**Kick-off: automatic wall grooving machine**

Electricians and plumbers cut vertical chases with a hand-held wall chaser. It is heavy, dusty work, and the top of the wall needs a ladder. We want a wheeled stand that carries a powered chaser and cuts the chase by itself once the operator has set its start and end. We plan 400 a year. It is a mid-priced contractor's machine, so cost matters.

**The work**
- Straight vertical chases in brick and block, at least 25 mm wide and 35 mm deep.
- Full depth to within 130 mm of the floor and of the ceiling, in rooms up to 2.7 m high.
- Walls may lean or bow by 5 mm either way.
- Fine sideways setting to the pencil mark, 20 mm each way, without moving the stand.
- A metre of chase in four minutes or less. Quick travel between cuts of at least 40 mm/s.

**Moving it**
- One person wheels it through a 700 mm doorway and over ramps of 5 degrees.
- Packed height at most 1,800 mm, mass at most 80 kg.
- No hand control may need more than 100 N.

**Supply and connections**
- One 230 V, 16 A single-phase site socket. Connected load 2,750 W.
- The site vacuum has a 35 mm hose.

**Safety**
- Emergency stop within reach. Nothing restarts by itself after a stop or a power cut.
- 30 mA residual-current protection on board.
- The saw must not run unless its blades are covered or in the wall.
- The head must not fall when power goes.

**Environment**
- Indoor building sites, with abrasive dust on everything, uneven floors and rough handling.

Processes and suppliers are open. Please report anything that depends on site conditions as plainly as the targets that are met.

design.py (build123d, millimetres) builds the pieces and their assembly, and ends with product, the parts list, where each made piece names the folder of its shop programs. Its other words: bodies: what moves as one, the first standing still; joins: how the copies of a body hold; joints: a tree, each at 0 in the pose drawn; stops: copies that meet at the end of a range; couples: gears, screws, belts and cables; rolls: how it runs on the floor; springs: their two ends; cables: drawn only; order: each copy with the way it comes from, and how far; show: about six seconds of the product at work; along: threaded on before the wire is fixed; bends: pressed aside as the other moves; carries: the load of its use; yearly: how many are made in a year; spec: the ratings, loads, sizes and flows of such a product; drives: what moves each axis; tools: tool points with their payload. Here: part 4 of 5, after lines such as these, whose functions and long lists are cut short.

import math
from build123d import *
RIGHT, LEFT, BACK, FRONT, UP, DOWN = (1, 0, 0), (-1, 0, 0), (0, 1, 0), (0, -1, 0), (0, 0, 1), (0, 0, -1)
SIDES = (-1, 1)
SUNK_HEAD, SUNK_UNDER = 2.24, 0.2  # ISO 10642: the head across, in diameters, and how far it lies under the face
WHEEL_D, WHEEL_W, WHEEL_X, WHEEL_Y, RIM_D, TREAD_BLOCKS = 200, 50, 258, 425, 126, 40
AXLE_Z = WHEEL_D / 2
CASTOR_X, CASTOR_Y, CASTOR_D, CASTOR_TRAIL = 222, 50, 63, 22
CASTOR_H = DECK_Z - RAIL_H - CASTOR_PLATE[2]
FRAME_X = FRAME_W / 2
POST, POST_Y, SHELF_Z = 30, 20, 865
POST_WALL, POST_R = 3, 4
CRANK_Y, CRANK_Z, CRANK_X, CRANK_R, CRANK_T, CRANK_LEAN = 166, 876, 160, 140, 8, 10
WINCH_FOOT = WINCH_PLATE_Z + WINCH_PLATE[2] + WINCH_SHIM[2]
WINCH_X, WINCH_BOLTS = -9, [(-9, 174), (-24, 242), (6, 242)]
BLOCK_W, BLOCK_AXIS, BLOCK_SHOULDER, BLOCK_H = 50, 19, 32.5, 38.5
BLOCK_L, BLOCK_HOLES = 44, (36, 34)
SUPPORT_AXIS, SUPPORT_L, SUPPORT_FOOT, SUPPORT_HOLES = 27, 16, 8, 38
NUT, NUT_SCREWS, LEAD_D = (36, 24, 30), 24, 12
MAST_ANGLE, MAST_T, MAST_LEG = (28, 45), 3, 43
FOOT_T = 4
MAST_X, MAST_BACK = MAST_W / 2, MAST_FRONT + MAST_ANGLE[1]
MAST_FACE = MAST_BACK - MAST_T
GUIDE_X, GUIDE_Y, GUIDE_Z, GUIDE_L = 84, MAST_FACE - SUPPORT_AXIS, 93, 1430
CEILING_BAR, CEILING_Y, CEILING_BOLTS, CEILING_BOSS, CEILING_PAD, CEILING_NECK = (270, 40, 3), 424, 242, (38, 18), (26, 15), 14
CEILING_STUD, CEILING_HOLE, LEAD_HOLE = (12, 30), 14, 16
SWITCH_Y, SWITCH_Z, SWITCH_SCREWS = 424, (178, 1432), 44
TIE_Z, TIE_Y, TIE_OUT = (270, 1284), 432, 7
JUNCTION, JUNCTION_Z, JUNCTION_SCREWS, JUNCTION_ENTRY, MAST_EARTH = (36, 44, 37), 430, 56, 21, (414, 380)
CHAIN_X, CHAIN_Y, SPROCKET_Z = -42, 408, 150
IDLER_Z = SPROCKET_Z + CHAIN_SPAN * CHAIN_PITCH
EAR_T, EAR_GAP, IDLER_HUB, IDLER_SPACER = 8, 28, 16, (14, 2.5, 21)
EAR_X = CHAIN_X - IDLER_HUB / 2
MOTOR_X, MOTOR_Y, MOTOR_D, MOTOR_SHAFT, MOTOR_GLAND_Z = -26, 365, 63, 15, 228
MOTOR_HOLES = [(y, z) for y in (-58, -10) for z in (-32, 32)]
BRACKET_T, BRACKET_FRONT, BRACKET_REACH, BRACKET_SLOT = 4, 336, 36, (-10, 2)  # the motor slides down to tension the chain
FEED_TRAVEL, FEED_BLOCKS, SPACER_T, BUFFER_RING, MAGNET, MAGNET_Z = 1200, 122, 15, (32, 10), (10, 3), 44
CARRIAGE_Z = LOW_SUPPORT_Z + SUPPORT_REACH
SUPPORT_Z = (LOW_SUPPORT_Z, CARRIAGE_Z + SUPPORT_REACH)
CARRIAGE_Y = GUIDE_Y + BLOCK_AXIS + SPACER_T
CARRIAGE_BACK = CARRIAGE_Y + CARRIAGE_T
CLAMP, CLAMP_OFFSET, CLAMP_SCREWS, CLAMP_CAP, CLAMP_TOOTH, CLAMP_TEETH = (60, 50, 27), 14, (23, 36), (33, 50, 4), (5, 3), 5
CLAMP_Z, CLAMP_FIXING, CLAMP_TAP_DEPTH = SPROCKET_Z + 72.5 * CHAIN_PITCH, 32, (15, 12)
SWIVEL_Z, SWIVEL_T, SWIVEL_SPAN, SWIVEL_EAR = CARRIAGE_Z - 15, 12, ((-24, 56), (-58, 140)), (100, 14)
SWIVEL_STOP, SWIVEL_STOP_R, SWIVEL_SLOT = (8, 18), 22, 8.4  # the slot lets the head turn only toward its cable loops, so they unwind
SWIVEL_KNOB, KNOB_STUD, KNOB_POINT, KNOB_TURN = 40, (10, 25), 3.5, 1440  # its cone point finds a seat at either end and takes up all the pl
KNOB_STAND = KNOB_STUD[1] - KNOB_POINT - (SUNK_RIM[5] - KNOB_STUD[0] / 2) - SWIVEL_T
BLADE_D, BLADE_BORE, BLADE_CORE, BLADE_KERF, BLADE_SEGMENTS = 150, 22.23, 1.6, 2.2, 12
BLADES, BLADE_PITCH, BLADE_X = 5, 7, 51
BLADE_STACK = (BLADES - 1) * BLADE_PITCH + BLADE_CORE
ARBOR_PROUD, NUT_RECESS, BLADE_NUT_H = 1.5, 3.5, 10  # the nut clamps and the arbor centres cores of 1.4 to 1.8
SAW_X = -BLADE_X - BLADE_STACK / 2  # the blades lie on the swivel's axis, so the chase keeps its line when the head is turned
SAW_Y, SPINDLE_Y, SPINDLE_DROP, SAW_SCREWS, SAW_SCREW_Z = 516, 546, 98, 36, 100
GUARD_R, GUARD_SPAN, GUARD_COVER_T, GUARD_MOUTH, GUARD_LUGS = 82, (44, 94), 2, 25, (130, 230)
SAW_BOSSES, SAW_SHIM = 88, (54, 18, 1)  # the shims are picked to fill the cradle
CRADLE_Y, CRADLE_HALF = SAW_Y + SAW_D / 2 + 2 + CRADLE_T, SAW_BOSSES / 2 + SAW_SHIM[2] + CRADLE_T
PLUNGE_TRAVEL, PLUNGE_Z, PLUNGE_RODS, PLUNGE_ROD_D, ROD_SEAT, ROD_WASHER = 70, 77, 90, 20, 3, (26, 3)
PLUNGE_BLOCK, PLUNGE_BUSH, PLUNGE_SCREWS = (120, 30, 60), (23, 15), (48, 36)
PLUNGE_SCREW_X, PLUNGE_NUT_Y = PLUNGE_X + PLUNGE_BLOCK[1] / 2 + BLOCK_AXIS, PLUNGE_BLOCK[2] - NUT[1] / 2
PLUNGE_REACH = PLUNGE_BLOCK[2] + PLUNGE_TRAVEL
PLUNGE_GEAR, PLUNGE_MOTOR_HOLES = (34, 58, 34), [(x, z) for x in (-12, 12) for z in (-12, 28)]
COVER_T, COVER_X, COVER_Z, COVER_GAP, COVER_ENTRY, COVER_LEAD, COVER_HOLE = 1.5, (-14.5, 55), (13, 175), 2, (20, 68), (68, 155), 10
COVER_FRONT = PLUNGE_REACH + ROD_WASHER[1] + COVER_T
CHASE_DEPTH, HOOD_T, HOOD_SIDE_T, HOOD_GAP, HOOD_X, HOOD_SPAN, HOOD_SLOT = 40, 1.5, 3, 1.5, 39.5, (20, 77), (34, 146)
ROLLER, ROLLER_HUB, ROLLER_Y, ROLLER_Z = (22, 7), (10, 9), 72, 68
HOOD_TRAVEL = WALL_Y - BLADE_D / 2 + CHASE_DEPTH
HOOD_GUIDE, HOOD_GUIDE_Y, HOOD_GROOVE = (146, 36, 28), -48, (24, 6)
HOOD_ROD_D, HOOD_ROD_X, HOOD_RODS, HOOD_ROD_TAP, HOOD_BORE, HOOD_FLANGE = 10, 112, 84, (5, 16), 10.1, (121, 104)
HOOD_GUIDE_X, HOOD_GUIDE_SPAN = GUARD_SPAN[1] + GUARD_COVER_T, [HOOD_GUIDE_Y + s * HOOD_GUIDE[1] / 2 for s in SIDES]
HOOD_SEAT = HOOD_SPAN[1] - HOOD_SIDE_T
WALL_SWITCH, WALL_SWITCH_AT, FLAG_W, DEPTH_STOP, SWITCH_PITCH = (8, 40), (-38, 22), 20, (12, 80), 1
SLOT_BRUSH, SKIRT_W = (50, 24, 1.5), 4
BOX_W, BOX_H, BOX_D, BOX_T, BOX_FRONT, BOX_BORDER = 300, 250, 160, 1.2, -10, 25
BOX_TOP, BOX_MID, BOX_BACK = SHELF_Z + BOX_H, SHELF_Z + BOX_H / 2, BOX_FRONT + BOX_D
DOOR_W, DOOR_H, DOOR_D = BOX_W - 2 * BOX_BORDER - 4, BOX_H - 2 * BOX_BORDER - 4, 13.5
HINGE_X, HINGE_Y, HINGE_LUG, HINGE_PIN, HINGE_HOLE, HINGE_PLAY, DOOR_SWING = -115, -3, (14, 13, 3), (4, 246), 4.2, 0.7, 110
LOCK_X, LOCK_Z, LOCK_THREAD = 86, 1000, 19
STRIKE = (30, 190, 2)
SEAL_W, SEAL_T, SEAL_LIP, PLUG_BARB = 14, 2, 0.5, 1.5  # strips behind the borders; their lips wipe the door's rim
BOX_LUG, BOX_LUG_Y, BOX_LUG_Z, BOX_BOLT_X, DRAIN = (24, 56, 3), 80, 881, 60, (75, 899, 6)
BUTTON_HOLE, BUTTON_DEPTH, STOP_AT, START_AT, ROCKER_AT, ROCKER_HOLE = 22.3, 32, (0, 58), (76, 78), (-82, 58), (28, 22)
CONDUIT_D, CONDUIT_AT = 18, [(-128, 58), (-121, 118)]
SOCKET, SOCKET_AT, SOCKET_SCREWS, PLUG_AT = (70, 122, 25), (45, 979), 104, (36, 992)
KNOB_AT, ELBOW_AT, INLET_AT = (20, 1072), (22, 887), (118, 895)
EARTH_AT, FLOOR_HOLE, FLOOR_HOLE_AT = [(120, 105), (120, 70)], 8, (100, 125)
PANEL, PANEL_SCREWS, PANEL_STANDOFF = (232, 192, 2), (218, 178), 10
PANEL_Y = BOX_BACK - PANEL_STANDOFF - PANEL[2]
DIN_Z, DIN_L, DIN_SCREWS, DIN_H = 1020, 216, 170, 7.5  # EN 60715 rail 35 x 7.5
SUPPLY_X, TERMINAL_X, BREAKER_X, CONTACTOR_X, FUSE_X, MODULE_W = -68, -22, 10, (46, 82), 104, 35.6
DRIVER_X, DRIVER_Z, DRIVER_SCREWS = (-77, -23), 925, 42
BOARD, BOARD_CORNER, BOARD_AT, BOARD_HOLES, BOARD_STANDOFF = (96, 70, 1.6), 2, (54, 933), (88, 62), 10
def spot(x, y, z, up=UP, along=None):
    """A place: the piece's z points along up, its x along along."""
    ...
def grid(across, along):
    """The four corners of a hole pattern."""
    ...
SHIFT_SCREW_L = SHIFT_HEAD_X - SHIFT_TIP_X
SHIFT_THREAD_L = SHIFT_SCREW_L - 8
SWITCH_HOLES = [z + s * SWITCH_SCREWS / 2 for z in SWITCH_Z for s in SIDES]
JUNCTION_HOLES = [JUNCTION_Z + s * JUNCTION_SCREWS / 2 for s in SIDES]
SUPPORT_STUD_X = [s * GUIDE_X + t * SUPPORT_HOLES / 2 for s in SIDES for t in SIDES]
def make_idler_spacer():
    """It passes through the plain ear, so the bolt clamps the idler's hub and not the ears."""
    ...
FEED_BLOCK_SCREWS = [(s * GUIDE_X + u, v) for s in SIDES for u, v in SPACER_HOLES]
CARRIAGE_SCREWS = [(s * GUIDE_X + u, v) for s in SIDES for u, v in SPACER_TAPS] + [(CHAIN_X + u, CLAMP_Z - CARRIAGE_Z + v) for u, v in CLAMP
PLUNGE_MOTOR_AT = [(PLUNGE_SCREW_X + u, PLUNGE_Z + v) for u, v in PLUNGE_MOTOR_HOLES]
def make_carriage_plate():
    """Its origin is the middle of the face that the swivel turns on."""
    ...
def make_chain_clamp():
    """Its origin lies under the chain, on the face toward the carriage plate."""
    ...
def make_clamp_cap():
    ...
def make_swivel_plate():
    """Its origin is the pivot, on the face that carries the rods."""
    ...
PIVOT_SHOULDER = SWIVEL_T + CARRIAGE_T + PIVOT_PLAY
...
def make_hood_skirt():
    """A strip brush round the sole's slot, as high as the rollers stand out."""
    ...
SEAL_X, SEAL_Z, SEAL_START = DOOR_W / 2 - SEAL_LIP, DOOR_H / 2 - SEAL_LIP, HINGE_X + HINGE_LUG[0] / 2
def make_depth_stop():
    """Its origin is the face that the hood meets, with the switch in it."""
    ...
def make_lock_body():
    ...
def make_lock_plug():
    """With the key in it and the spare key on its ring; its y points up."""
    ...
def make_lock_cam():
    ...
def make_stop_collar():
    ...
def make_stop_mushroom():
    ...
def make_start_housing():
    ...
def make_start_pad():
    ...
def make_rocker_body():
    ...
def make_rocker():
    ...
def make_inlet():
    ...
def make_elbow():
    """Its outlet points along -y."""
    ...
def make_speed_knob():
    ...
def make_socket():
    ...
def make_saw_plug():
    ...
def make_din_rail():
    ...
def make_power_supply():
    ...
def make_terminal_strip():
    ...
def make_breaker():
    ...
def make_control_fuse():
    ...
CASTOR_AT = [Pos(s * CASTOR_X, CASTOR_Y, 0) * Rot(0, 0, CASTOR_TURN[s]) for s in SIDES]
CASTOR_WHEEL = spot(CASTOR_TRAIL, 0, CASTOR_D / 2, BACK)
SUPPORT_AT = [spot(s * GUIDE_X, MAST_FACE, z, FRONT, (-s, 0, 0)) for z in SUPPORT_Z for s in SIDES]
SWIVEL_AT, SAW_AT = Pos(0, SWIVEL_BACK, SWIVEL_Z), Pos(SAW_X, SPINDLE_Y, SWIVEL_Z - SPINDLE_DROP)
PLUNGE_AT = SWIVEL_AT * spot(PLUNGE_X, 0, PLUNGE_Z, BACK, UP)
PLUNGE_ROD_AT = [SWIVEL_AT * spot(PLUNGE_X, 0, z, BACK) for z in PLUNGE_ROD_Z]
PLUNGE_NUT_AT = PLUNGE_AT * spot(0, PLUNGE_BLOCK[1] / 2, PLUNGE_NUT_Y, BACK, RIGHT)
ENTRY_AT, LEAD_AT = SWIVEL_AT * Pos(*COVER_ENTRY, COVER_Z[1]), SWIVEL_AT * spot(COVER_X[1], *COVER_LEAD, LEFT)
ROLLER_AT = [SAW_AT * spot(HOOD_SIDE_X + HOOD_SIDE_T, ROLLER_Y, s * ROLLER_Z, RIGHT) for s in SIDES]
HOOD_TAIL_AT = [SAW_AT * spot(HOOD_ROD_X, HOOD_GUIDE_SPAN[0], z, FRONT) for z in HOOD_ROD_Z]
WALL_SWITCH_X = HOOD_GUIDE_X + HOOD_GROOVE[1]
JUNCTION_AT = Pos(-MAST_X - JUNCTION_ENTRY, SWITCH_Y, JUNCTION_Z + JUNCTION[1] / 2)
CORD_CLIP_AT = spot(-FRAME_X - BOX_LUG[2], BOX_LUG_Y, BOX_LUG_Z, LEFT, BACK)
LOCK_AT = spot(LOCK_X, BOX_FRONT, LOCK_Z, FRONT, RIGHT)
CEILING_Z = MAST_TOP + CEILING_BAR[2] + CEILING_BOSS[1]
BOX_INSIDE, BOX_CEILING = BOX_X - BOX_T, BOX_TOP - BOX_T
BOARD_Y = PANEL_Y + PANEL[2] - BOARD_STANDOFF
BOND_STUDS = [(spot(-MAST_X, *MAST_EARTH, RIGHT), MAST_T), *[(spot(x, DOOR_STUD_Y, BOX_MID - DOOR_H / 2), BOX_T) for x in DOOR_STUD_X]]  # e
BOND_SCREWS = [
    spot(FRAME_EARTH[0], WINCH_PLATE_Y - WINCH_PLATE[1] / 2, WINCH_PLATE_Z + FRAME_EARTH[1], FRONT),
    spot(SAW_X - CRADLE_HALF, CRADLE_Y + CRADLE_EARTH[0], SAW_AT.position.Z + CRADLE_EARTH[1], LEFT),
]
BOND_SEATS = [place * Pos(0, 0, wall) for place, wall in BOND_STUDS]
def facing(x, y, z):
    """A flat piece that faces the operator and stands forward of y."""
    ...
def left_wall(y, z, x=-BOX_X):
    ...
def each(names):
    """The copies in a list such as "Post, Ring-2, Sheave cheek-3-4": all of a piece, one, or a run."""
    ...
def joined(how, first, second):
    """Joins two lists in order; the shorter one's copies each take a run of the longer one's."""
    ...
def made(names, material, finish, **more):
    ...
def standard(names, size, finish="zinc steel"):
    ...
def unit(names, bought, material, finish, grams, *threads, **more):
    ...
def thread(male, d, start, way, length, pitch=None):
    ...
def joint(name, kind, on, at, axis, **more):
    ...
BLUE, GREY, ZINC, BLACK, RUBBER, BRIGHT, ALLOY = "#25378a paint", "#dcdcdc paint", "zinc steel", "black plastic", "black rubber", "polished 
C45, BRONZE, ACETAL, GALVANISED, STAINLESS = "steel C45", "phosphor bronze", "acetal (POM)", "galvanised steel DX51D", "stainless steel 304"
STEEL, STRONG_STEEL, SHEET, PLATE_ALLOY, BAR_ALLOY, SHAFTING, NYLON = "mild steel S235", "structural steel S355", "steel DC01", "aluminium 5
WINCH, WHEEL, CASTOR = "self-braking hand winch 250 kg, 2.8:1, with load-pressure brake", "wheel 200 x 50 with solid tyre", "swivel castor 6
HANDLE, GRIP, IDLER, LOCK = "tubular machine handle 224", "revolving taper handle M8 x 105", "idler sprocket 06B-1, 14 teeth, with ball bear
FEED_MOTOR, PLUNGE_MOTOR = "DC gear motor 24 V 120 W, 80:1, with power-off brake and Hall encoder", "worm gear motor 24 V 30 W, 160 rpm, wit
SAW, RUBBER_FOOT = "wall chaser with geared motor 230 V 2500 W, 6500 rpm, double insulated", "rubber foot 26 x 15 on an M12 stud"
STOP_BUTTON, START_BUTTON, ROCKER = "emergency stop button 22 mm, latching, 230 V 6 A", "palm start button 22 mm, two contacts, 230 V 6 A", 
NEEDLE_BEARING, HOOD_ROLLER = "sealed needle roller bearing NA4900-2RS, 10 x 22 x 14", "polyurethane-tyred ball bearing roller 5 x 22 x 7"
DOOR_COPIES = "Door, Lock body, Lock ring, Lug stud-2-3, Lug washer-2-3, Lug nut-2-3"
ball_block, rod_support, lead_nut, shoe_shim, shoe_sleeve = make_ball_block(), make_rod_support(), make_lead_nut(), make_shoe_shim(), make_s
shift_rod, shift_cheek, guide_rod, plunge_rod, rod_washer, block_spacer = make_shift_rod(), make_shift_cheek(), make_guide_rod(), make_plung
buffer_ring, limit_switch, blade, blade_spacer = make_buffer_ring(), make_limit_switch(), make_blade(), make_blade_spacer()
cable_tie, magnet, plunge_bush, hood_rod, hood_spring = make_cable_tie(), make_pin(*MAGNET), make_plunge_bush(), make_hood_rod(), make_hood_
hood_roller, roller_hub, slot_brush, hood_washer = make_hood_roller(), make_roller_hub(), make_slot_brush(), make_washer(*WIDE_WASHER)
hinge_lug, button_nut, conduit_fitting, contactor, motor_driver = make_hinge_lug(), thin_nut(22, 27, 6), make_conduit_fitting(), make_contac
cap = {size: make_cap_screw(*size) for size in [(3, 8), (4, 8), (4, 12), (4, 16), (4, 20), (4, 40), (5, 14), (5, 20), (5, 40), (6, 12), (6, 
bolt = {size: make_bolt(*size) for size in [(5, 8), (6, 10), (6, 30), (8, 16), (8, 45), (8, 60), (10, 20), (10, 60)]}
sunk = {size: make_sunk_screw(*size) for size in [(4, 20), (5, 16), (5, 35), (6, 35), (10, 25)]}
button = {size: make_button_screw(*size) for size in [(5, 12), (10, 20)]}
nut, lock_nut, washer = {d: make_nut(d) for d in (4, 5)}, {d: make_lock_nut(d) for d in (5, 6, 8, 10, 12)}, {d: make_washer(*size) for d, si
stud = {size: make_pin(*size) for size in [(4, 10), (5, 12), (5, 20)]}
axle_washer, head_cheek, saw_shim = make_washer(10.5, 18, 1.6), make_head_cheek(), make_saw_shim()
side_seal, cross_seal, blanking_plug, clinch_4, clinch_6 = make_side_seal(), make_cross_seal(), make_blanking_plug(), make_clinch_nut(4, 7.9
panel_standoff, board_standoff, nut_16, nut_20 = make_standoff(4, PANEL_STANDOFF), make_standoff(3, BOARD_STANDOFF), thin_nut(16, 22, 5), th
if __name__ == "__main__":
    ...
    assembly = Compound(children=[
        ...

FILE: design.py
        Pos(0, CEILING_Y, CEILING_Z) * thin_nut(CEILING_STUD[0], 18, 6),  # Ceiling jam nut-1
        *[Pos(s * GUIDE_X, GUIDE_Y, GUIDE_Z) * guide_rod for s in SIDES],  # Guide rod
        *[place * rod_support for place in SUPPORT_AT],  # Rod support
        *[place * spot(8, 0, SUPPORT_CLAMP, RIGHT) * cap[4, 20] for place in SUPPORT_AT],  # Support clamp screw
        *[facing(x, MAST_FACE + t, z) * stud[5, 20] for z, t in zip(SUPPORT_Z, (FOOT_T, MAST_T)) for x in SUPPORT_STUD_X],  # Support stud
        *[spot(x, MAST_FACE - SUPPORT_FOOT, z, FRONT, UP) * lock_nut[5] for z in SUPPORT_Z for x in SUPPORT_STUD_X],  # Support nut
        *[spot(s * GUIDE_X, GUIDE_Y, z - t * SUPPORT_L / 2, (0, 0, -t)) * buffer_ring for t, z in zip(SIDES, SUPPORT_Z) for s in SIDES],  # Buffer ring
        Pos(MOTOR_X, CHAIN_Y, SPROCKET_Z) * make_feed_motor(),  # Feed motor-1
        Pos(MOTOR_X, CHAIN_Y, SPROCKET_Z) * make_feed_shaft(),  # Feed shaft-1
        spot(MOTOR_X + MOTOR_BOX[0], MOTOR_Y - 2, MOTOR_GLAND_Z, LEFT) * make_feed_gland(),  # Feed gland-1

        spot(MOTOR_X + MOTOR_BOX[1], MOTOR_Y - 2, MOTOR_GLAND_Z, RIGHT) * make_blind_gland(),  # Blind gland-1
        *[spot(MOTOR_X - BRACKET_T, CHAIN_Y + y, SPROCKET_Z + z, LEFT) * washer[5] for y, z in MOTOR_HOLES],  # Feed motor washer
        *[spot(MOTOR_X - BRACKET_T - WASHER[5][2], CHAIN_Y + y, SPROCKET_Z + z, LEFT) * cap[5, 14] for y, z in MOTOR_HOLES],  # Feed motor screw
        Pos(KEY_X, CHAIN_Y, SPROCKET_Z + MOTOR_SHAFT / 2 - 3) * make_key(),  # Sprocket key-1
        Pos(CHAIN_X, CHAIN_Y, SPROCKET_Z) * make_sprocket(),  # Sprocket-1
        facing(CHAIN_X + SPROCKET_SCREW, CHAIN_Y - MOTOR_SHAFT / 2 - 6, SPROCKET_Z) * make_set_screw(6, 6),  # Sprocket screw-1
        Pos(CHAIN_X, CHAIN_Y, IDLER_Z) * make_idler(),  # Idler-1
        spot(CHAIN_X, CHAIN_Y, IDLER_Z, RIGHT) * make_idler_hub(),  # Idler hub-1
        spot(CHAIN_X + IDLER_HUB / 2, CHAIN_Y, IDLER_Z, RIGHT) * make_idler_spacer(),  # Idler spacer-1
        spot(EAR_X + IDLER_HUB + IDLER_SPACER[2], CHAIN_Y, IDLER_Z, RIGHT) * bolt[8, 45],  # Idler bolt-1
        Pos(CHAIN_X, CHAIN_Y, SPROCKET_Z) * make_chain(),  # Chain-1
        *[spot(MAST_T - MAST_X, SWITCH_Y, z, RIGHT, (0, -s, 0)) * limit_switch for s, z in zip(SIDES, SWITCH_Z)],  # Limit switch
        *[spot(-MAST_X, SWITCH_Y, z, LEFT) * cap[4, 12] for z in SWITCH_HOLES],  # Limit switch screw
        *[spot(MAST_T - MAST_X, TIE_Y, z, RIGHT, BACK) * cable_tie for z in TIE_Z],  # Cable tie
        spot(-MAST_X, SWITCH_Y, JUNCTION_Z, LEFT, FRONT) * make_junction_box(),  # Junction box-1
        *[spot(-MAST_X - 4, SWITCH_Y, z, LEFT) * cap[3, 8] for z in JUNCTION_HOLES],  # Junction screw
        *[facing(x, GUIDE_Y + BLOCK_AXIS, CARRIAGE_Z + z) * ball_block for x, z in grid(2 * GUIDE_X, FEED_BLOCKS)],  # Feed block
        *[facing(s * GUIDE_X, CARRIAGE_Y, CARRIAGE_Z) * block_spacer for s in SIDES],  # Block spacer
        *[spot(-GUIDE_X - BLOCK_W / 2, SWITCH_Y, CARRIAGE_Z + s * MAGNET_Z, LEFT) * magnet for s in SIDES],  # Magnet
        facing(0, CARRIAGE_BACK, CARRIAGE_Z) * make_carriage_plate(),  # Carriage plate-1
        *[spot(x, CARRIAGE_BACK - SUNK_UNDER, CARRIAGE_Z + z, BACK) * sunk[5, 35] for x, z in FEED_BLOCK_SCREWS],  # Feed block screw
        *[spot(x, CARRIAGE_BACK - SUNK_UNDER, CARRIAGE_Z + z, BACK) * sunk[5, 16] for x, z in CARRIAGE_SCREWS],  # Carriage screw
        facing(CHAIN_X, CARRIAGE_Y, CLAMP_Z) * make_chain_clamp(),  # Chain clamp-1
        facing(CHAIN_X, CARRIAGE_Y - CLAMP[2], CLAMP_Z) * make_clamp_cap(),  # Clamp cap-1
        *[facing(CHAIN_X + x, CARRIAGE_Y - CLAMP[2] - CLAMP_CAP[2], CLAMP_Z + z) * cap[4, 16] for x, z in grid(*CLAMP_SCREWS)],  # Chain clamp screw
        SWIVEL_AT * facing(0, 0, 0) * make_swivel_plate(),  # Swivel plate-1
        SWIVEL_AT * facing(0, 0, 0) * make_pivot_pin(),  # Pivot pin-1
        SWIVEL_AT * facing(0, -PIVOT_SHOULDER, 0) * washer[10],  # Pivot washer-1
        SWIVEL_AT * facing(0, -PIVOT_SHOULDER - WASHER[10][2], 0) * lock_nut[10],  # Pivot nut-1
        SWIVEL_AT * facing(0, 0, -SWIVEL_STOP_R) * make_dowel(*SWIVEL_STOP),  # Swivel stop-1
        SWIVEL_AT * spot(GUIDE_X, KNOB_STAND, 0, BACK) * make_swivel_knob(),  # Swivel knob-1
        SWIVEL_AT * Pos(PLUNGE_SCREW_X, 0, PLUNGE_Z) * make_plunge_motor(),  # Plunge motor-1
        SWIVEL_AT * Pos(PLUNGE_SCREW_X, 0, PLUNGE_Z) * make_plunge_screw(),  # Plunge screw-1
        *[SWIVEL_AT * facing(x, SUNK_UNDER - SWIVEL_T, z) * sunk[4, 20] for x, z in PLUNGE_MOTOR_AT],  # Plunge motor screw
        *[place * Pos(0, 0, -ROD_SEAT) * plunge_rod for place in PLUNGE_ROD_AT],  # Plunge rod
        *[place * spot(0, 0, SUNK_UNDER - SWIVEL_T, DOWN) * sunk[10, 25] for place in PLUNGE_ROD_AT],  # Rod screw
        *[place * Pos(0, 0, PLUNGE_REACH) * rod_washer for place in PLUNGE_ROD_AT],  # Rod washer
        *[place * Pos(0, 0, COVER_FRONT) * bolt[10, 20] for place in PLUNGE_ROD_AT],  # Rod bolt
        SWIVEL_AT * make_plunge_cover(),  # Plunge cover-1
        LEAD_AT * make_grommet(COVER_HOLE, COVER_T, 7),  # Cover grommet-1
        PLUNGE_AT * make_plunge_block(),  # Plunge block-1
        *[place * Pos(0, 0, z) * plunge_bush for z in (0, PLUNGE_BLOCK[2] - PLUNGE_BUSH[1]) for place in PLUNGE_ROD_AT],  # Plunge bush
        *[PLUNGE_AT * spot(x, PLUNGE_BLOCK[1] / 2 - SUNK_UNDER, z, BACK) * sunk[6, 35] for x, z in PLUNGE_BLOCK_SCREWS],  # Plunge block screw
        PLUNGE_NUT_AT * lead_nut,  # Lead nut-2
        *[PLUNGE_NUT_AT * Pos(s * NUT_SCREWS / 2, 0, NUT[2]) * cap[5, 40] for s in SIDES],  # Plunge nut screw
        Pos(SAW_X, CRADLE_Y, SAW_AT.position.Z) * make_cradle(),  # Cradle-1
        SAW_AT * make_saw_head(),  # Saw head-1
        SAW_AT * Pos(0, SAW_OFFSET, 0) * make_saw_motor(),  # Saw motor-1
        SAW_AT * spot(0, 0, 0, RIGHT) * make_saw_spindle(),  # Saw spindle-1
        *[SAW_AT * spot(s * CRADLE_HALF, y - SPINDLE_Y, z, (s, 0, 0)) * cap[8, 20] for s in SIDES for y, z in SAW_SCREW_AT],  # Saw screw
        *[SAW_AT * spot(s * SAW_BOSSES / 2, SAW_OFFSET, SAW_SCREW_Z, (s, 0, 0), BACK) * saw_shim for s in SIDES],  # Saw shim
        *[SAW_AT * spot(BLADE_X + k * BLADE_PITCH, 0, 0, RIGHT) * Rot(0, 0, k * 180 / BLADE_SEGMENTS) * blade for k in range(BLADES)],  # Blade
        *[SAW_AT * spot(BLADE_X + BLADE_CORE + k * BLADE_PITCH, 0, 0, RIGHT) * blade_spacer for k in range(BLADES - 1)],  # Blade spacer
        SAW_AT * spot(BLADE_X + BLADE_STACK, 0, 0, RIGHT) * make_blade_nut(),  # Blade nut-1
        SAW_AT * Pos(GUARD_SPAN[1], 0, 0) * make_guard_cover(),  # Guard cover-1
        *[SAW_AT * spot(HOOD_GUIDE_X + HOOD_GUIDE[2], y, z, RIGHT) * cap[4, 40] for y, z in GUARD_SCREWS],  # Guard screw
        SAW_AT * spot(HOOD_GUIDE_X, HOOD_GUIDE_Y, 0, RIGHT, UP) * make_hood_guide(),  # Hood guide-1
        SAW_AT * facing(HOOD_ROD_X, HOOD_SEAT - HOOD_TRAVEL, 0) * make_depth_stop(),  # Depth stop-1
        SAW_AT * spot(HOOD_ROD_X, HOOD_GUIDE_SPAN[1], 0, BACK, UP) * thin_nut(DEPTH_STOP[0], 17, 4),  # Depth nut-1
        SAW_AT * spot(WALL_SWITCH_X, *WALL_SWITCH_AT, RIGHT) * make_pin(*WALL_SWITCH),  # Wall switch-1
        SAW_AT * spot(HOOD_GUIDE_X + HOOD_GUIDE[2], *WALL_SWITCH_AT, RIGHT, UP) * thin_nut(WALL_SWITCH[0], 13, 4),  # Switch nut-1
        SAW_AT * make_hood(),  # Hood-1
        SAW_AT * make_hood_side(),  # Hood side-1
        SAW_AT * spot(-SAW_X, HOOD_SPAN[1], 0, BACK, RIGHT) * make_hood_skirt(),  # Hood skirt-1
        *[SAW_AT * spot(HOOD_X + HOOD_T, HOOD_SPAN[0] + SLOT_BRUSH[0] / 2, s * (SLOT_BRUSH[1] / 2 + 0.1), RIGHT, BACK) * slot_brush for s in SIDES],  # Slot brush
        *[place * spot(0, 0, 0, DOWN) * hood_rod for place in HOOD_TAIL_AT],  # Hood rod
        *[place * spot(0, 0, -HOOD_GUIDE[1], DOWN) * hood_spring for place in HOOD_TAIL_AT],  # Hood spring
        *[place * hood_washer for place in HOOD_TAIL_AT],  # Hood washer
        *[SAW_AT * spot(HOOD_ROD_X, HOOD_SPAN[1], z, BACK) * button[5, 12] for z in HOOD_ROD_Z],  # Hood rod screw
        *[place * Pos(0, 0, WIDE_WASHER[2]) * button[5, 12] for place in HOOD_TAIL_AT],  # Hood rod screw
        *[place * roller_hub for place in ROLLER_AT],  # Roller hub
        *[place * Pos(0, 0, ROLLER_HUB[1] / 2) * hood_roller for place in ROLLER_AT],  # Hood roller
        *[place * Pos(0, 0, ROLLER_HUB[1]) * button[5, 12] for place in ROLLER_AT],  # Roller screw
        ENTRY_AT * conduit_fitting,  # Conduit fitting-1
        Pos(0, BOX_FRONT, BOX_MID) * make_box_shell(),  # Box shell-1
        Pos(0, BOX_FRONT, SHELF_Z) * make_box_floor(),  # Box floor-1
        spot(0, BOX_FRONT, BOX_TOP, DOWN, LEFT) * make_box_top(),  # Box top-1
        *[spot(HINGE_X, HINGE_LUG_Y, BOX_MID + s * (DOOR_H / 2 + HINGE_PLAY), (0, 0, s), (s, 0, 0)) * hinge_lug for s in SIDES],  # Hinge lug
        facing(BOX_INSIDE - STRIKE[0] / 2, BOX_FRONT + DOOR_D + STRIKE[2], BOX_MID) * make_door_strike(),  # Door strike-1
        Pos(0, BOX_FRONT, BOX_MID) * make_door(),  # Door-1
        Pos(HINGE_X, HINGE_Y, SHELF_Z + BOX_T + PLUG_BARB) * make_hinge_pin(),  # Hinge pin-1
        *[place * blanking_plug for place in (Pos(HINGE_X, HINGE_Y, SHELF_Z), spot(BOX_X, *DRAIN[:2], LEFT))],  # Blanking plug
        *[facing(s * (SEAL_X + SEAL_W / 2), BOX_FRONT + BOX_T + SEAL_T, BOX_MID) * side_seal for s in SIDES],  # Side seal
        *[facing((SEAL_START + SEAL_X) / 2, BOX_FRONT + BOX_T + SEAL_T, BOX_MID + s * (SEAL_Z + SEAL_W / 2)) * cross_seal for s in SIDES],  # Cross seal
        LOCK_AT * make_lock_body(),  # Lock body-1
        LOCK_AT * make_lock_plug(),  # Lock plug-1
        spot(LOCK_X, BOX_FRONT + BOX_T, LOCK_Z, BACK) * thin_nut(LOCK_THREAD, 22, 4),  # Lock ring-1
        LOCK_AT * Pos(0, 0, -18.1) * make_lock_cam(),  # Lock cam-1
        LOCK_AT * spot(0, 0, -18.1, DOWN) * washer[4],  # Cam washer-1
        LOCK_AT * spot(0, 0, -18.9, DOWN) * cap[4, 8],  # Cam screw-1
        *[spot(s * BOX_INSIDE, BOX_LUG_Y, BOX_LUG_Z, (-s, 0, 0)) * clinch_6 for s in SIDES],  # Box nut
        *[Pos(s * BOX_BOLT_X, POST_Y, SHELF_Z + BOX_T) * clinch_6 for s in SIDES],  # Box nut
        CORD_CLIP_AT * make_cord_clip(),  # Cord clip-1
        *[spot(s * (FRAME_X + BOX_LUG[2] + under), BOX_LUG_Y, BOX_LUG_Z, (s, 0, 0)) * bolt[6, 10] for s, under in zip(SIDES, (CLIP_T, 0))],  # Box side bolt
        *[spot(s * BOX_BOLT_X, POST_Y, SHELF_Z - POST_WALL, DOWN) * cap[6, 12] for s in SIDES],  # Box floor screw
        *[Pos(*at, SHELF_Z) * stud[5, 12] for at in EARTH_AT],  # Earth stud
        *[Pos(*at, SHELF_Z + BOX_T) * washer[5] for at in EARTH_AT],  # Earth washer
        *[Pos(*at, SHELF_Z + BOX_T + WASHER[5][2]) * nut[5] for at in EARTH_AT],  # Earth nut
        *[place * stud[4, 10] for place, _ in BOND_STUDS],  # Lug stud
        *[place * washer[4] for place in BOND_SEATS + BOND_SCREWS],  # Lug washer
        *[place * Pos(0, 0, WASHER[4][2]) * nut[4] for place in BOND_SEATS],  # Lug nut
        *[place * Pos(0, 0, WASHER[4][2]) * cap[4, 8] for place in BOND_SCREWS],  # Earth screw
        Pos(*FLOOR_HOLE_AT, SHELF_Z) * make_grommet(FLOOR_HOLE, BOX_T, 3.5),  # Floor grommet-1
        left_wall(*SOCKET_AT) * Rot(180, 0, 0) * make_grommet(LEAD_HOLE, BOX_T, 13),  # Socket grommet-1
        *[facing(x, BOX_BACK, BOX_MID + z) * panel_standoff for x, z in grid(*PANEL_SCREWS)],  # Panel standoff
        facing(0, PANEL_Y + PANEL[2], BOX_MID) * make_mounting_plate(),  # Mounting plate-1
        *[spot(x, PANEL_Y + PANEL[2], z, BACK) * clinch_4 for x, z in DIN_SCREW_AT + DRIVER_SCREW_AT],  # Panel nut
        *[facing(x, PANEL_Y, BOX_MID + z) * cap[4, 8] for x, z in grid(*PANEL_SCREWS)],  # Panel screw
        facing(0, PANEL_Y, DIN_Z) * make_din_rail(),  # Device rail-1
        *[facing(x, PANEL_Y - 1, z) * cap[4, 8] for x, z in DIN_SCREW_AT],  # Rail screw
        facing(SUPPLY_X, PANEL_Y, DIN_Z) * make_power_supply(),  # Power supply-1
        facing(TERMINAL_X, PANEL_Y, DIN_Z) * make_terminal_strip(),  # Terminal strip-1
        facing(BREAKER_X, PANEL_Y, DIN_Z) * make_breaker(),  # Breaker-1
        facing(CONTACTOR_X[0], PANEL_Y, DIN_Z) * contactor,  # Main contactor-1
        facing(CONTACTOR_X[1], PANEL_Y, DIN_Z) * contactor,  # Saw contactor-1
        facing(FUSE_X, PANEL_Y, DIN_Z) * make_control_fuse(),  # Control fuse-1
        *[facing(x, PANEL_Y, DRIVER_Z) * motor_driver for x in DRIVER_X],  # Motor driver
        *[facing(x, PANEL_Y - 3, z) * cap[4, 8] for x, z in DRIVER_SCREW_AT],  # Driver screw
        *[facing(x, PANEL_Y + PANEL[2], z) * board_standoff for x, z in BOARD_SCREW_AT],  # Board standoff
        facing(BOARD_AT[0], BOARD_Y, BOARD_AT[1]) * make_sequence_board(),  # Sequence board-1
        *[facing(x, BOARD_Y - BOARD[2], z) * cap[3, 8] for x, z in BOARD_SCREW_AT],  # Board screw
        Pos(*STOP_AT, BOX_TOP) * make_stop_collar(),  # Stop collar-1
        Pos(*STOP_AT, BOX_TOP) * make_stop_mushroom(),  # Stop mushroom-1
        Pos(*START_AT, BOX_TOP) * make_start_housing(),  # Start housing-1
        Pos(*START_AT, BOX_TOP + 10) * make_start_pad(),  # Start pad-1
        *[spot(*at, BOX_CEILING, DOWN, RIGHT) * button_nut for at in (STOP_AT, START_AT)],  # Ring nut
        Pos(*ROCKER_AT, BOX_TOP) * make_rocker_body(),  # Rocker body-1
        Pos(*ROCKER_AT, BOX_TOP + 4) * make_rocker(),  # Rocker-1
        *[Pos(*at, BOX_TOP) * conduit_fitting for at in CONDUIT_AT],  # Conduit fitting
        JUNCTION_AT * conduit_fitting,  # Conduit fitting-4
        *[spot(*at, BOX_CEILING, DOWN) * nut_20 for at in CONDUIT_AT],  # Gland nut
        left_wall(*INLET_AT) * make_inlet(),  # Mains inlet-1
        *[spot(-BOX_INSIDE, *at, RIGHT) * nut_20 for at in (INLET_AT, ELBOW_AT)],  # Gland nut
        ENTRY_AT * spot(0, 0, -COVER_T, DOWN) * nut_20,  # Gland nut-5
        left_wall(*ELBOW_AT) * make_elbow(),  # Cable elbow-1
        left_wall(*KNOB_AT) * make_speed_knob(),  # Speed knob-1
        spot(-BOX_INSIDE, *KNOB_AT, RIGHT) * nut_16,  # Knob nut-1
        *[spot(-BOX_INSIDE, *at, RIGHT) * clinch_4 for at in SOCKET_SCREW_AT],  # Socket nut
        left_wall(*SOCKET_AT) * make_socket(),  # Socket-1
        *[left_wall(*at, -BOX_X - 6) * cap[4, 12] for at in SOCKET_SCREW_AT],  # Socket screw
        left_wall(*PLUG_AT, -BOX_X - SOCKET[2]) * make_saw_plug(),  # Saw plug-1
    ])

product = {
    "name": "Automatic wall grooving machine",
    "yearly": 400,
    "pieces": {
        **made("Front rail, Side rail, Cross rail, Corner tube, Castor plate, Post, Shelf bar, Shelf rail, Upright, Top beam, Beam cap, Ring, Winch plate, Crank lug, Box lug, Beam pad", STEEL, BLUE),
        **made("Stub axle", STRONG_STEEL, BLUE),
        **made("Shift cheek, Left mast side, Right mast side, Mast foot, Mast head, Tapped ear, Plain ear, Motor bracket, Ceiling bar, Cradle", STEEL, BLUE),
        **made("Ceiling boss", STEEL, BLUE, threads=[thread(False, CEILING_STUD[0], (0, 0, 0), UP, CEILING_BOSS[1])]),
        **made("Stage channel, Stage foot, Stage head, Foot pad, Shoe pad, Stop lug, Sheave base, Skew base, Sheave cheek, Head cheek, Sheave spacer", STEEL, ZINC),
        **made("Stop cap, Cable ring, Crank shaft, Crank arm, Rope sleeve, Idler spacer, Clamp cap, Rod washer, Shoe sleeve, Hinge pin, Hood, Hood side", STEEL, ZINC),
        **made("Box shell, Box floor, Box top, Door, Hinge lug, Door strike", SHEET, GREY),
        **made("Sheave, Sheave pin, Pivot pin", C45, ZINC), **made("Hood spring", STAINLESS, BRIGHT),
        **made("Shift handle", STRONG_STEEL, "blackened steel"),
        **made("Shift screw", STEEL, "blackened steel", threads=[thread(True, LEAD_D, (0, 0, SHIFT_SCREW_L), DOWN, SHIFT_THREAD_L)]),
        **made("Lead nut", BRONZE, "bronze", threads=[thread(False, LEAD_D, (0, -NUT[1] / 2, BLOCK_AXIS), BACK, NUT[1])]),
        **made("Stage shoe, Lift shoe", ACETAL, "white plastic"), **made("Hood guide", ACETAL, BLACK),
        **made("Lift plate, Back plate, Carriage plate, Plunge cover", PLATE_ALLOY, ALLOY), **made("Block spacer, Chain clamp, Swivel plate, Plunge block", BAR_ALLOY, ALLOY),
        **made("Shift rod, Guide rod, Plunge rod, Hood rod", SHAFTING, "chrome"),
        **made("Mounting plate, Saw shim, Shoe shim, Winch shim", GALVANISED, ZINC), **made("Sequence board", "FR4", "green plastic"),

        **standard("Board screw, Junction screw", "ISO4762 M3x8"), **standard("Rail screw, Earth screw, Cam screw, Panel screw, Driver screw", "ISO4762 M4x8"),
        **standard("Socket screw, Limit switch screw", "ISO4762 M4x12"),
        **standard("Chain clamp screw", "ISO4762 M4x16"), **standard("Support clamp screw", "ISO4762 M4x20"), **standard("Guard screw", "ISO4762 M4x40"),
        **standard("Feed motor screw", "ISO4762 M5x14"), **standard("Shift block screw", "ISO4762 M5x20"), **standard("Shift nut screw, Plunge nut screw", "ISO4762 M5x40"),
        **standard("Box floor screw, Beam screw", "ISO4762 M6x12"), **standard("Handle screw, Foot screw", "ISO4762 M6x16"), **standard("Saw screw", "ISO4762 M8x20"),
        **standard("Plunge motor screw", "ISO10642 M4x20"), **standard("Shoe screw, Carriage screw", "ISO10642 M5x16"), **standard("Feed block screw", "ISO10642 M5x35"),
        **standard("Plunge block screw", "ISO10642 M6x35"), **standard("Rod screw", "ISO10642 M10x25"),
        **standard("Hood rod screw, Roller screw", "ISO7380 M5x12"), **standard("Shift rod screw", "ISO7380 M10x20"), **standard("Sprocket screw", "ISO4026 M6x6", "blackened steel"),
        **standard("Castor bolt", "ISO4017 M5x8"), **standard("Box side bolt", "ISO4017 M6x10"), **standard("Ceiling bolt", "ISO4017 M6x30"), **standard("Winch bolt", "ISO4017 M8x16"),
        **standard("Lift bolt", "ISO4017 M8x60"), **standard("Idler bolt", "ISO4017 M8x45"), **standard("Rod bolt", "ISO4017 M10x20"), **standard("Rope bolt", "ISO4017 M10x60", "blackened steel"),
        **standard("Lug nut", "ISO4032 M4"), **standard("Earth nut, Stop cap nut", "ISO4032 M5"), **standard("Ceiling jam nut", "ISO4035 M12", "blackened steel"),
        **standard("Support nut", "ISO7040 M5"), **standard("Ceiling nut", "ISO7040 M6"), **standard("Lift nut", "ISO7040 M8"),
        **standard("Axle nut, Crank nut, Rope nut, Pivot nut", "ISO7040 M10"), **standard("Shift stop nut", "ISO7040 M12"),
        **standard("Lug washer", "ISO7089 M4"), **standard("Earth washer", "ISO7089 M5"),
        **standard("Cam washer", "ISO7089 M4"), **standard("Feed motor washer", "ISO7089 M5"), **standard("Winch washer", "ISO7089 M8"),
        **standard("Crank washer, Shift rod washer, Pivot washer", "ISO7089 M10"), **standard("Rope washer", "ISO7089 M10", "blackened steel"),
        **standard("Shift washer", "ISO7089 M12"), **standard("Sheave clip", "DIN6799 8", "blackened steel"),
        **standard("Crank pin", "ISO2338 5x18", BRIGHT), **standard("Swivel stop", "ISO2338 8x18", BRIGHT),
        **standard("Wheel inner ring, Wheel outer ring", "BEARING 6201", BRIGHT),
        **standard("Socket nut, Panel nut", "CLINCH M4"), **standard("Box nut", "CLINCH M6"), **standard("Board standoff", "STANDOFF M3x10"), **standard("Panel standoff", "STANDOFF M4x10"),
        **standard("Lug stud", "STUD M4x10"), **standard("Earth stud, Stop cap stud", "STUD M5x12"), **standard("Support stud", "STUD M5x20"), **standard("Magnet", "MAGNET 10x3", "nickel"),

        **unit("Axle washer", "washer ISO 7092 10", STEEL, ZINC, 2), **unit("Hood washer", "washer ISO 7093 5", STEEL, ZINC, 1.4), **unit("Peg", "weld stud 8 x 10", STEEL, BLUE, 4),
        **unit("Sheave inner ring", NEEDLE_BEARING, "bearing steel 100Cr6", BRIGHT, 8), **unit("Sheave outer ring", NEEDLE_BEARING, "bearing steel 100Cr6", BRIGHT, 17),
        **unit("Sprocket key", "parallel key DIN 6885 B 5 x 5 x 16", C45, BRIGHT, 3),
        **unit("Tube plug", "ribbed tube plug 40 x 20", "LDPE", "#25378a plastic", 3),
        **unit("Tyre", WHEEL, "rubber", "#a9abb0 rubber", 620), **unit("Rim", WHEEL, "PP", "#e6dfd2 plastic", 190),
        **unit("Castor top", CASTOR, STEEL, ZINC, 160), **unit("Castor fork", CASTOR, STEEL, ZINC, 150), **unit("Castor wheel", CASTOR, "TPU", "#55564f plastic", 65),
        **unit("Handle bar", HANDLE, "aluminium 6063-T6", "#eef1f1 paint", 75), **unit("Handle end", HANDLE, "PA6-GF30", BLACK, 70, thread(False, 6, (0, 0, 0), FRONT, 20)),
        **unit("Winch frame", WINCH, STEEL, ZINC, 600, *[thread(False, 8, (x, y - CRANK_Y, WINCH_FOOT - CRANK_Z), UP, 9) for x, y in WINCH_BOLTS]),
        **unit("Winch pinion", WINCH, C45, ZINC, 145), **unit("Winch drum", WINCH, STEEL, ZINC, 760),
        **unit("Grip spindle", GRIP, STEEL, ZINC, 45, thread(True, 8, (0, 0, 0), DOWN, CRANK_T)), **unit("Grip", GRIP, "bakelite", BLACK, 35),
        **unit("Crank bush", "flanged plain bush 16 x 20 x 6", "sintered bronze", "bronze", 6), **unit("Shift bush", "flanged plain bush 12 x 14 x 6", "sintered bronze", "bronze", 3),
        **unit("Floor grommet", "grommet for an 8 mm hole", "rubber", RUBBER, 0.3), **unit("Socket grommet", "grommet for a 16 mm hole in sheet", "rubber", RUBBER, 0.5),
        **unit("Mast grommet", "grommet for a 16 mm hole in a 3 mm wall", "rubber", RUBBER, 0.7), **unit("Ring grommet", "grommet sleeve for a 47 mm hole", "rubber", RUBBER, 9),
        **unit("Cover grommet", "grommet for a 10 mm hole in a 1.5 mm wall", "rubber", RUBBER, 0.3), **unit("Blanking plug", "flat-headed blind grommet for a 6 mm hole", "rubber", RUBBER, 0.3),
        **unit("Side seal, Cross seal", "self-adhesive wiper strip 14 x 2", "rubber EPDM", RUBBER, 7),
        **unit("Cable tie", "cable tie on a self-adhesive foot", NYLON, BLACK, 1), **unit("Cord clip", "P-clip for a 9.5 mm cord", NYLON, BLACK, 1),
        **unit("Rope eye", "swaged eye terminal for 3 mm wire rope", STEEL, ZINC, 40),
        **unit("Shift block, Feed block", "linear ball bearing block SC16UU", BAR_ALLOY, ALLOY, 190, *[thread(False, 5, (x, y, 0), UP, 15) for x, y in grid(*BLOCK_HOLES)]),
        **unit("Plunge bush", "dry-running polymer plain bush 20 x 23 x 15", ACETAL, "grey plastic", 2),
        **unit("Rod support", "shaft support SK16", BAR_ALLOY, ALLOY, 40, thread(False, 4, (-0.75, 0, SUPPORT_CLAMP), LEFT, 11.75)),

        **unit("Swivel knob", "star knob 40 with cone-pointed stud M10 x 25", "PA6-GF30", BLACK, 40, thread(True, KNOB_STUD[0], (0, 0, 0), DOWN, KNOB_STUD[1] - KNOB_POINT)),
        **unit("Buffer ring", "rubber bump ring 32 x 10 for 16 mm shafts", "rubber", RUBBER, 7),
        **unit("Feed motor", FEED_MOTOR, "aluminium A380", "black paint", 3100, *[thread(False, 5, (0, *hole), RIGHT, 11) for hole in MOTOR_HOLES], *[thread(False, 20, *entry, 9, 1.5) for entry in MOTOR_ENTRIES]),
        **unit("Feed shaft", FEED_MOTOR, C45, BRIGHT, 175), **unit("Feed gland", "cable gland M20 x 1.5", NYLON, "#3a76b0 plastic", 7, thread(True, 20, (0, 0, 0), DOWN, 8, 1.5)),
        **unit("Blind gland", "cable gland M20 x 1.5 with blanking plug", NYLON, "#3a76b0 plastic", 10, thread(True, 20, (0, 0, 0), DOWN, 8, 1.5)),
        **unit("Sprocket", "sprocket 06B-1, 14 teeth, bore 15 with keyway", C45, "blackened steel", 90, thread(False, 6, (SPROCKET_SCREW, -MOTOR_SHAFT / 2, 0), FRONT, 6.5)),
        **unit("Idler", IDLER, C45, "blackened steel", 65), **unit("Idler hub", IDLER, "bearing steel 100Cr6", BRIGHT, 22),
        **unit("Chain", "roller chain 06B-1, 296 links", C45, "#4a463c steel", 1150),
        **unit("Limit switch", "magnetic limit switch, reed contact, normally closed, range 12 mm", "PBT-GF30", "#5a6a8c plastic", 50, *[thread(False, 4, (0, s * SWITCH_SCREWS / 2, 0), UP, 11) for s in SIDES]),
        **unit("Junction box", "junction box 36 x 44 x 37 with terminals and an M20 entry", "ABS", BLACK, 32, thread(False, 20, (0, JUNCTION[1] / 2, JUNCTION_ENTRY), FRONT, 8, 1.5)),
        **unit("Ceiling stud", RUBBER_FOOT, STEEL, "blackened steel", 33, thread(True, CEILING_STUD[0], (0, 0, 0), DOWN, CEILING_STUD[1])), **unit("Ceiling pad", RUBBER_FOOT, "rubber", RUBBER, 9),
        **unit("Plunge motor", PLUNGE_MOTOR, "zinc", ZINC, 380, *[thread(False, 4, (x, 0, z), BACK, 10) for x, z in PLUNGE_MOTOR_HOLES]),
        **unit("Plunge screw", PLUNGE_MOTOR, C45, BRIGHT, 145, thread(True, LEAD_D, (0, PLUNGE_SCREW_L, 0), FRONT, PLUNGE_SCREW_L - PLUNGE_GEAR[2])),
        **unit("Saw head", SAW, "aluminium A380", ALLOY, 2200, *[thread(False, 4, (GUARD_SPAN[1], y, z), LEFT, 12) for y, z in GUARD_SCREWS],
               *[thread(False, 8, (s * SAW_BOSSES / 2, y - SPINDLE_Y, z), (-s, 0, 0), 16) for s in SIDES for y, z in SAW_SCREW_AT]),
        **unit("Saw motor", SAW, "PA6-GF30", BLACK, 3200), **unit("Saw spindle", SAW, "alloy steel 42CrMo4", BRIGHT, 400, thread(True, 14, (0, 0, ARBOR_END), UP, SPINDLE_END - ARBOR_END, 2)),
        **unit("Blade", "segmented diamond blade 150 x 22.23", "tool steel O1", BRIGHT, 215), **unit("Blade spacer", "blade spacer 22.23 x 44 x 5.4", STEEL, ZINC, 48),
        **unit("Blade nut", "recessed flange nut M14", C45, "blackened steel", 65, thread(False, 14, (0, 0, NUT_RECESS), UP, BLADE_NUT_H - NUT_RECESS, 2)),
        **unit("Guard cover", "guard cover of the wall chaser", "aluminium A380", ALLOY, 80),
        **unit("Roller hub", HOOD_ROLLER, "bearing steel 100Cr6", BRIGHT, 3), **unit("Hood roller", HOOD_ROLLER, "TPU", BLACK, 6),
        **unit("Hood skirt", "self-adhesive strip brush 4 x 6", NYLON, BLACK, 6), **unit("Slot brush", "self-adhesive strip brush with bristles 24 long", NYLON, BLACK, 1.5, flexible=True),
        **unit("Depth stop", "stop screw M12 x 1 x 80 with built-in proximity switch, 24 V, PNP", C45, "blackened steel", 55, thread(True, DEPTH_STOP[0], (0, 0, 8), UP, DEPTH_STOP[1] - 8, SWITCH_PITCH)),
        **unit("Wall switch", "inductive proximity switch M8 x 1, 24 V 200 mA, PNP, normally open, range 2 mm", "stainless steel 303", BRIGHT, 12, thread(True, WALL_SWITCH[0], (0, 0, 0), UP, WALL_SWITCH[1], SWITCH_PITCH)),
        **unit("Depth nut", "lock nut M12 x 1", STEEL, ZINC, 4, thread(False, DEPTH_STOP[0], (0, 0, 0), UP, 4, SWITCH_PITCH)),
        **unit("Switch nut", "lock nut M8 x 1", STEEL, ZINC, 3, thread(False, WALL_SWITCH[0], (0, 0, 0), UP, 4, SWITCH_PITCH)),
        **unit("Lock body", LOCK, "zinc", "chrome", 55, thread(True, LOCK_THREAD, (0, 0, 0), DOWN, 16, 1)), **unit("Lock plug", LOCK, "zinc", "chrome", 30, thread(False, 4, (0, 0, -18), UP, 10)),
        **unit("Lock ring", "lock nut M19 x 1", STEEL, ZINC, 4, thread(False, LOCK_THREAD, (0, 0, 0), UP, 4, 1)), **unit("Lock cam", "straight cam 43 for cam locks", STEEL, ZINC, 13),
        **unit("Conduit fitting", "conduit fitting M20 for 18 mm conduit", NYLON, BLACK, 5, thread(True, 20, (0, 0, 0), DOWN, 8, 1.5)),
        **unit("Gland nut", "gland lock nut M20 x 1.5", NYLON, BLACK, 2, thread(False, 20, (0, 0, 0), UP, 5, 1.5)),
        **unit("Knob nut", "lock nut M16 x 1.5", NYLON, BLACK, 1.5, thread(False, 16, (0, 0, 0), UP, 5, 1.5)),
        **unit("Cable elbow", "elbow gland M20 for 12 mm conduit", NYLON, "#d9825f plastic", 12, thread(True, 20, (0, 0, 0), DOWN, 8, 1.5)),
        **unit("Mains inlet", "mains inlet 230 V 16 A, three poles, M20", NYLON, "#c8c8c8 plastic", 20, thread(True, 20, (0, 0, 0), DOWN, 14, 1.5)),
        **unit("Speed knob", "panel potentiometer 10 k with knob, M16", "ABS", "#d5d5d5 plastic", 15, thread(True, 16, (0, 0, 0), DOWN, 18, 1.5)),
        **unit("Socket", "surface double socket 230 V 16 A", "PC", "#e8e8e6 plastic", 140), **unit("Saw plug", "three-pin plug 230 V 16 A", "PVC", BLACK, 35),
        **unit("Stop collar", STOP_BUTTON, "zinc", "chrome", 25, thread(True, 22, (0, 0, 0), DOWN, 12, 1.5)), **unit("Stop mushroom", STOP_BUTTON, "PC", "#d8564e plastic", 15),
        **unit("Start housing", START_BUTTON, NYLON, BLACK, 35, thread(True, 22, (0, 0, 0), DOWN, 12, 1.5)), **unit("Start pad", START_BUTTON, "PC", "#e0a040 plastic", 22),
        **unit("Ring nut", "ring nut M22 x 1.5", NYLON, "grey plastic", 2, thread(False, 22, (0, 0, 0), UP, 6, 1.5)),
        **unit("Rocker body", ROCKER, NYLON, BLACK, 12), **unit("Rocker", ROCKER, "PC", "#d9d9d4 plastic", 3),
        **unit("Device rail", "top-hat rail 35 x 7.5, 216 long", GALVANISED, ZINC, 74),
        **unit("Power supply", "rail power supply 230 V to 24 V 10 A 240 W", PLATE_ALLOY, ALLOY, 1000), **unit("Terminal strip", "rail terminal block, four ways, 24 A", NYLON, "grey plastic", 45),
        **unit("Breaker", "circuit breaker C16 with 30 mA residual-current trip (RCBO), 230 V 16 A, two poles", NYLON, "white plastic", 200),
        **unit("Main contactor", "contactor 25 A, two poles and a holding contact, coil 230 V", NYLON, "white plastic", 200), **unit("Saw contactor", "contactor 25 A, two poles, coil 24 V, with current sensor", NYLON, "white plastic", 200),
        **unit("Control fuse", "rail fuse terminal with a 2 A fuse 5 x 20, 230 V", NYLON, "grey plastic", 18),
        **unit("Motor driver", "reversing DC motor driver 24 V 15 A with adjustable current limit and limit switch inputs", BAR_ALLOY, "black paint", 70),
    },
    "bodies": {
        "frame": each("Front rail"),
        "left wheel": each("Tyre-1, Rim-1, Wheel outer ring-1-2"), "right wheel": each("Tyre-2, Rim-2, Wheel outer ring-3-4"),
        "left swivel": each("Castor fork-1"), "right swivel": each("Castor fork-2"), "left castor": each("Castor wheel-1"), "right castor": each("Castor wheel-2"),
        "door": each(DOOR_COPIES), "lock": each("Lock plug, Lock cam, Cam washer, Cam screw"),
        "crank": each("Winch pinion, Crank shaft, Crank pin, Crank arm, Crank washer, Crank nut, Grip spindle"), "grip": each("Grip"), "drum": each("Winch drum"),
        "beam sheave": each("Sheave-1, Sheave outer ring-1"), "foot sheave": each("Sheave-2, Sheave outer ring-2"), "head sheave": each("Sheave-3, Sheave outer ring-3"),
        "stage": each("Stage channel, Stage foot, Stage head, Foot pad, Shoe pad, Shoe shim, Stop lug, Stage shoe, Shoe screw, Skew base, Foot screw, Sheave cheek-3-4, Head cheek, Sheave inner ring-2-3, "
                      "Sheave spacer-3-6, Sheave pin-2-3, Sheave clip-2-3"),
        "lift": each("Lift plate, Back plate, Lift shoe, Shoe sleeve, Lift bolt, Lift nut, Rope sleeve, Rope eye, Rope washer, Rope bolt, Rope nut, Shift block, Shift block screw, Lead nut-1, Shift nut screw"),
        "mast": each("Left mast side, Right mast side, Mast foot, Mast head, Shift cheek, Shift rod, Shift rod screw, Shift bush, Tapped ear, Plain ear, Motor bracket, Ceiling bar, Ceiling boss, Ceiling bolt, "
                     "Ceiling nut, Ceiling stud, Ceiling pad, Ceiling jam nut, Guide rod, Rod support, Support clamp screw, Support stud, Support nut, Buffer ring, Feed motor, Feed gland, "
                     "Blind gland, Feed motor screw, Feed motor washer, Idler hub, Idler spacer, Idler bolt, Chain, Limit switch, Limit switch screw, Junction box, Junction screw, Mast grommet, "
                     "Lug stud-1, Lug washer-1, Lug nut-1, Shift rod washer, Cable tie, Conduit fitting-4"),
        "shift screw": each("Shift screw, Shift handle, Shift washer, Shift stop nut"),
        "sprocket": each("Feed shaft, Sprocket key, Sprocket, Sprocket screw"), "idler": each("Idler"),
        "carriage": each("Carriage plate, Feed block, Block spacer, Magnet, Feed block screw, Carriage screw, Chain clamp, Clamp cap, Chain clamp screw"),
        "swivel": each("Swivel plate, Pivot pin, Pivot washer, Pivot nut, Swivel stop, Plunge motor, Plunge motor screw, Plunge rod, Rod screw, Rod washer, Rod bolt, Plunge cover, Cover grommet, "
                       "Conduit fitting-1, Gland nut-5"),
        "swivel knob": each("Swivel knob"), "plunge screw": each("Plunge screw"),
        "cradle": each("Cradle, Plunge block, Plunge bush, Plunge block screw, Lead nut-2, Plunge nut screw, Saw head, Saw motor, Saw screw, Saw shim, Guard cover, Guard screw, Hood guide, Depth stop, "
                       "Depth nut, Wall switch, Switch nut, Lug washer-5, Earth screw-2"),
        "hood": each("Hood, Hood side, Hood skirt, Slot brush, Hood rod, Hood spring, Hood washer, Hood rod screw, Roller hub, Roller screw"),
        "lower roller": each("Hood roller-1"), "upper roller": each("Hood roller-2"),
        "spindle": each("Saw spindle, Blade, Blade spacer, Blade nut"),
    },
    "joins": [
        # MAG fillet welds on trolley, stage and mast; TIG on the box, the hood and the shift handle; the box's outside seams are dressed round before coating
        *[join for first, second in (
            ("Side rail", "Front rail"), ("Cross rail-1", "Side rail"), ("Cross rail-2", "Side rail"), ("Corner tube", "Front rail"), ("Corner tube", "Side rail"), ("Castor plate", "Front rail"),
            ("Castor plate", "Side rail"), ("Stub axle", "Side rail"), ("Post", "Front rail"), ("Shelf bar", "Post"), ("Shelf rail", "Post"), ("Shelf rail", "Upright"), ("Upright", "Cross rail-2"),
            ("Top beam", "Upright"), ("Beam cap", "Top beam"), ("Beam pad", "Top beam"), ("Ring-1-2", "Post"), ("Ring-3-4", "Upright"), ("Winch plate", "Shelf rail"), ("Crank lug", "Shelf rail-2"),
            ("Box lug", "Shelf rail"), ("Cable ring", "Stop cap-1"), ("Sheave cheek-1-2", "Sheave base"), ("Sheave cheek-3-4", "Skew base"), ("Head cheek", "Stage head"),
            ("Stage foot", "Stage channel"), ("Stage head", "Stage channel"), ("Foot pad", "Stage foot"), ("Shoe pad", "Stage channel"), ("Stop lug", "Stage channel"),
            ("Left mast side, Right mast side", "Mast foot"), ("Left mast side, Right mast side", "Mast head"), ("Shift cheek", "Left mast side, Right mast side"), ("Tapped ear, Plain ear", "Mast head"),
            ("Motor bracket", "Mast foot"), ("Ceiling boss", "Ceiling bar"), ("Shift handle", "Shift screw"), ("Peg", "Upright-1"), ("Hood side", "Hood"),
            ("Box floor, Box top", "Box shell"), ("Hinge lug", "Box floor, Box top"), ("Door strike", "Box shell"),
        ) for join in joined("weld", first, second)],
        *[join for first, second in (
            ("Tube plug-1-2", "Front rail"), ("Tube plug-3-4", "Side rail"), ("Tube plug-5-6", "Corner tube"), ("Wheel outer ring", "Rim"), ("Sheave outer ring", "Sheave"), ("Crank bush", "Crank lug"),
            ("Crank pin", "Crank shaft"), ("Buffer ring-1-2", "Guide rod"), ("Buffer ring-3-4", "Guide rod"), ("Box nut-1-2, Socket nut", "Box shell"),
            ("Box nut-3-4, Earth stud", "Box floor"), ("Panel standoff", "Box shell"), ("Board standoff, Panel nut", "Mounting plate"), ("Stop cap stud", "Upright"),
            ("Support stud", "Mast foot, Mast head"), ("Lug stud-1", "Left mast side"), ("Lug stud-2-3", "Door"), ("Pivot pin, Swivel stop", "Swivel plate"), ("Plunge bush", "Plunge block"),
        ) for join in joined("press", first, second)],
        *joined("press", "Saw plug", "Socket"),  # the socket's contact springs hold it
        *joined("snap", "Ring grommet, Mast grommet, Floor grommet, Socket grommet, Cover grommet", "Cable ring, Left mast side, Box floor, Box shell, Plunge cover"),
        *joined("snap", "Blanking plug", "Box floor, Box shell"),
        *joined("clamp", "Rod support-1-2", "Guide rod"), *joined("clamp", "Rod support-3-4", "Guide rod"),
        *joined("snap", "Power supply, Terminal strip, Breaker, Main contactor, Saw contactor, Control fuse", "Device rail"),
        *joined("snap", "Rocker body", "Box top"), *joined("glue", "Magnet", "Feed block-1-2"), *joined("glue", "Cable tie", "Left mast side"),
        *joined("glue", "Hood skirt, Slot brush", "Hood"), *joined("glue", "Side seal", "Box shell"), *joined("glue", "Cross seal", "Box floor, Box top"),
        *joined("linked", "Rope eye", "Rope sleeve"),  # the eye swings and slides on the sleeve
    ],
    "joints": [
        *[joint(f"{side} wheel", "hinge", "frame", (s * WHEEL_X, WHEEL_Y, AXLE_Z), RIGHT) for s, side in zip(SIDES, ("left", "right"))],
        *[joint(f"{side} swivel", "hinge", "frame", (s * CASTOR_X, CASTOR_Y, CASTOR_H), UP) for s, side in zip(SIDES, ("left", "right"))],
        *[joint(f"{side} castor", "hinge", f"{side} swivel", (place * CASTOR_WHEEL).position, (place * CASTOR_WHEEL).z_axis.direction) for place, side in zip(CASTOR_AT, ("left", "right"))],
        joint("door", "hinge", "frame", (HINGE_X, HINGE_Y, BOX_MID), DOWN, range=[0, DOOR_SWING], after={"lock": 90}, holds_by="hand"),
        joint("lock", "hinge", "door", (LOCK_X, BOX_FRONT, LOCK_Z), BACK, range=[0, 90], holds_by=["Lock body-1", "Lock plug-1"]),
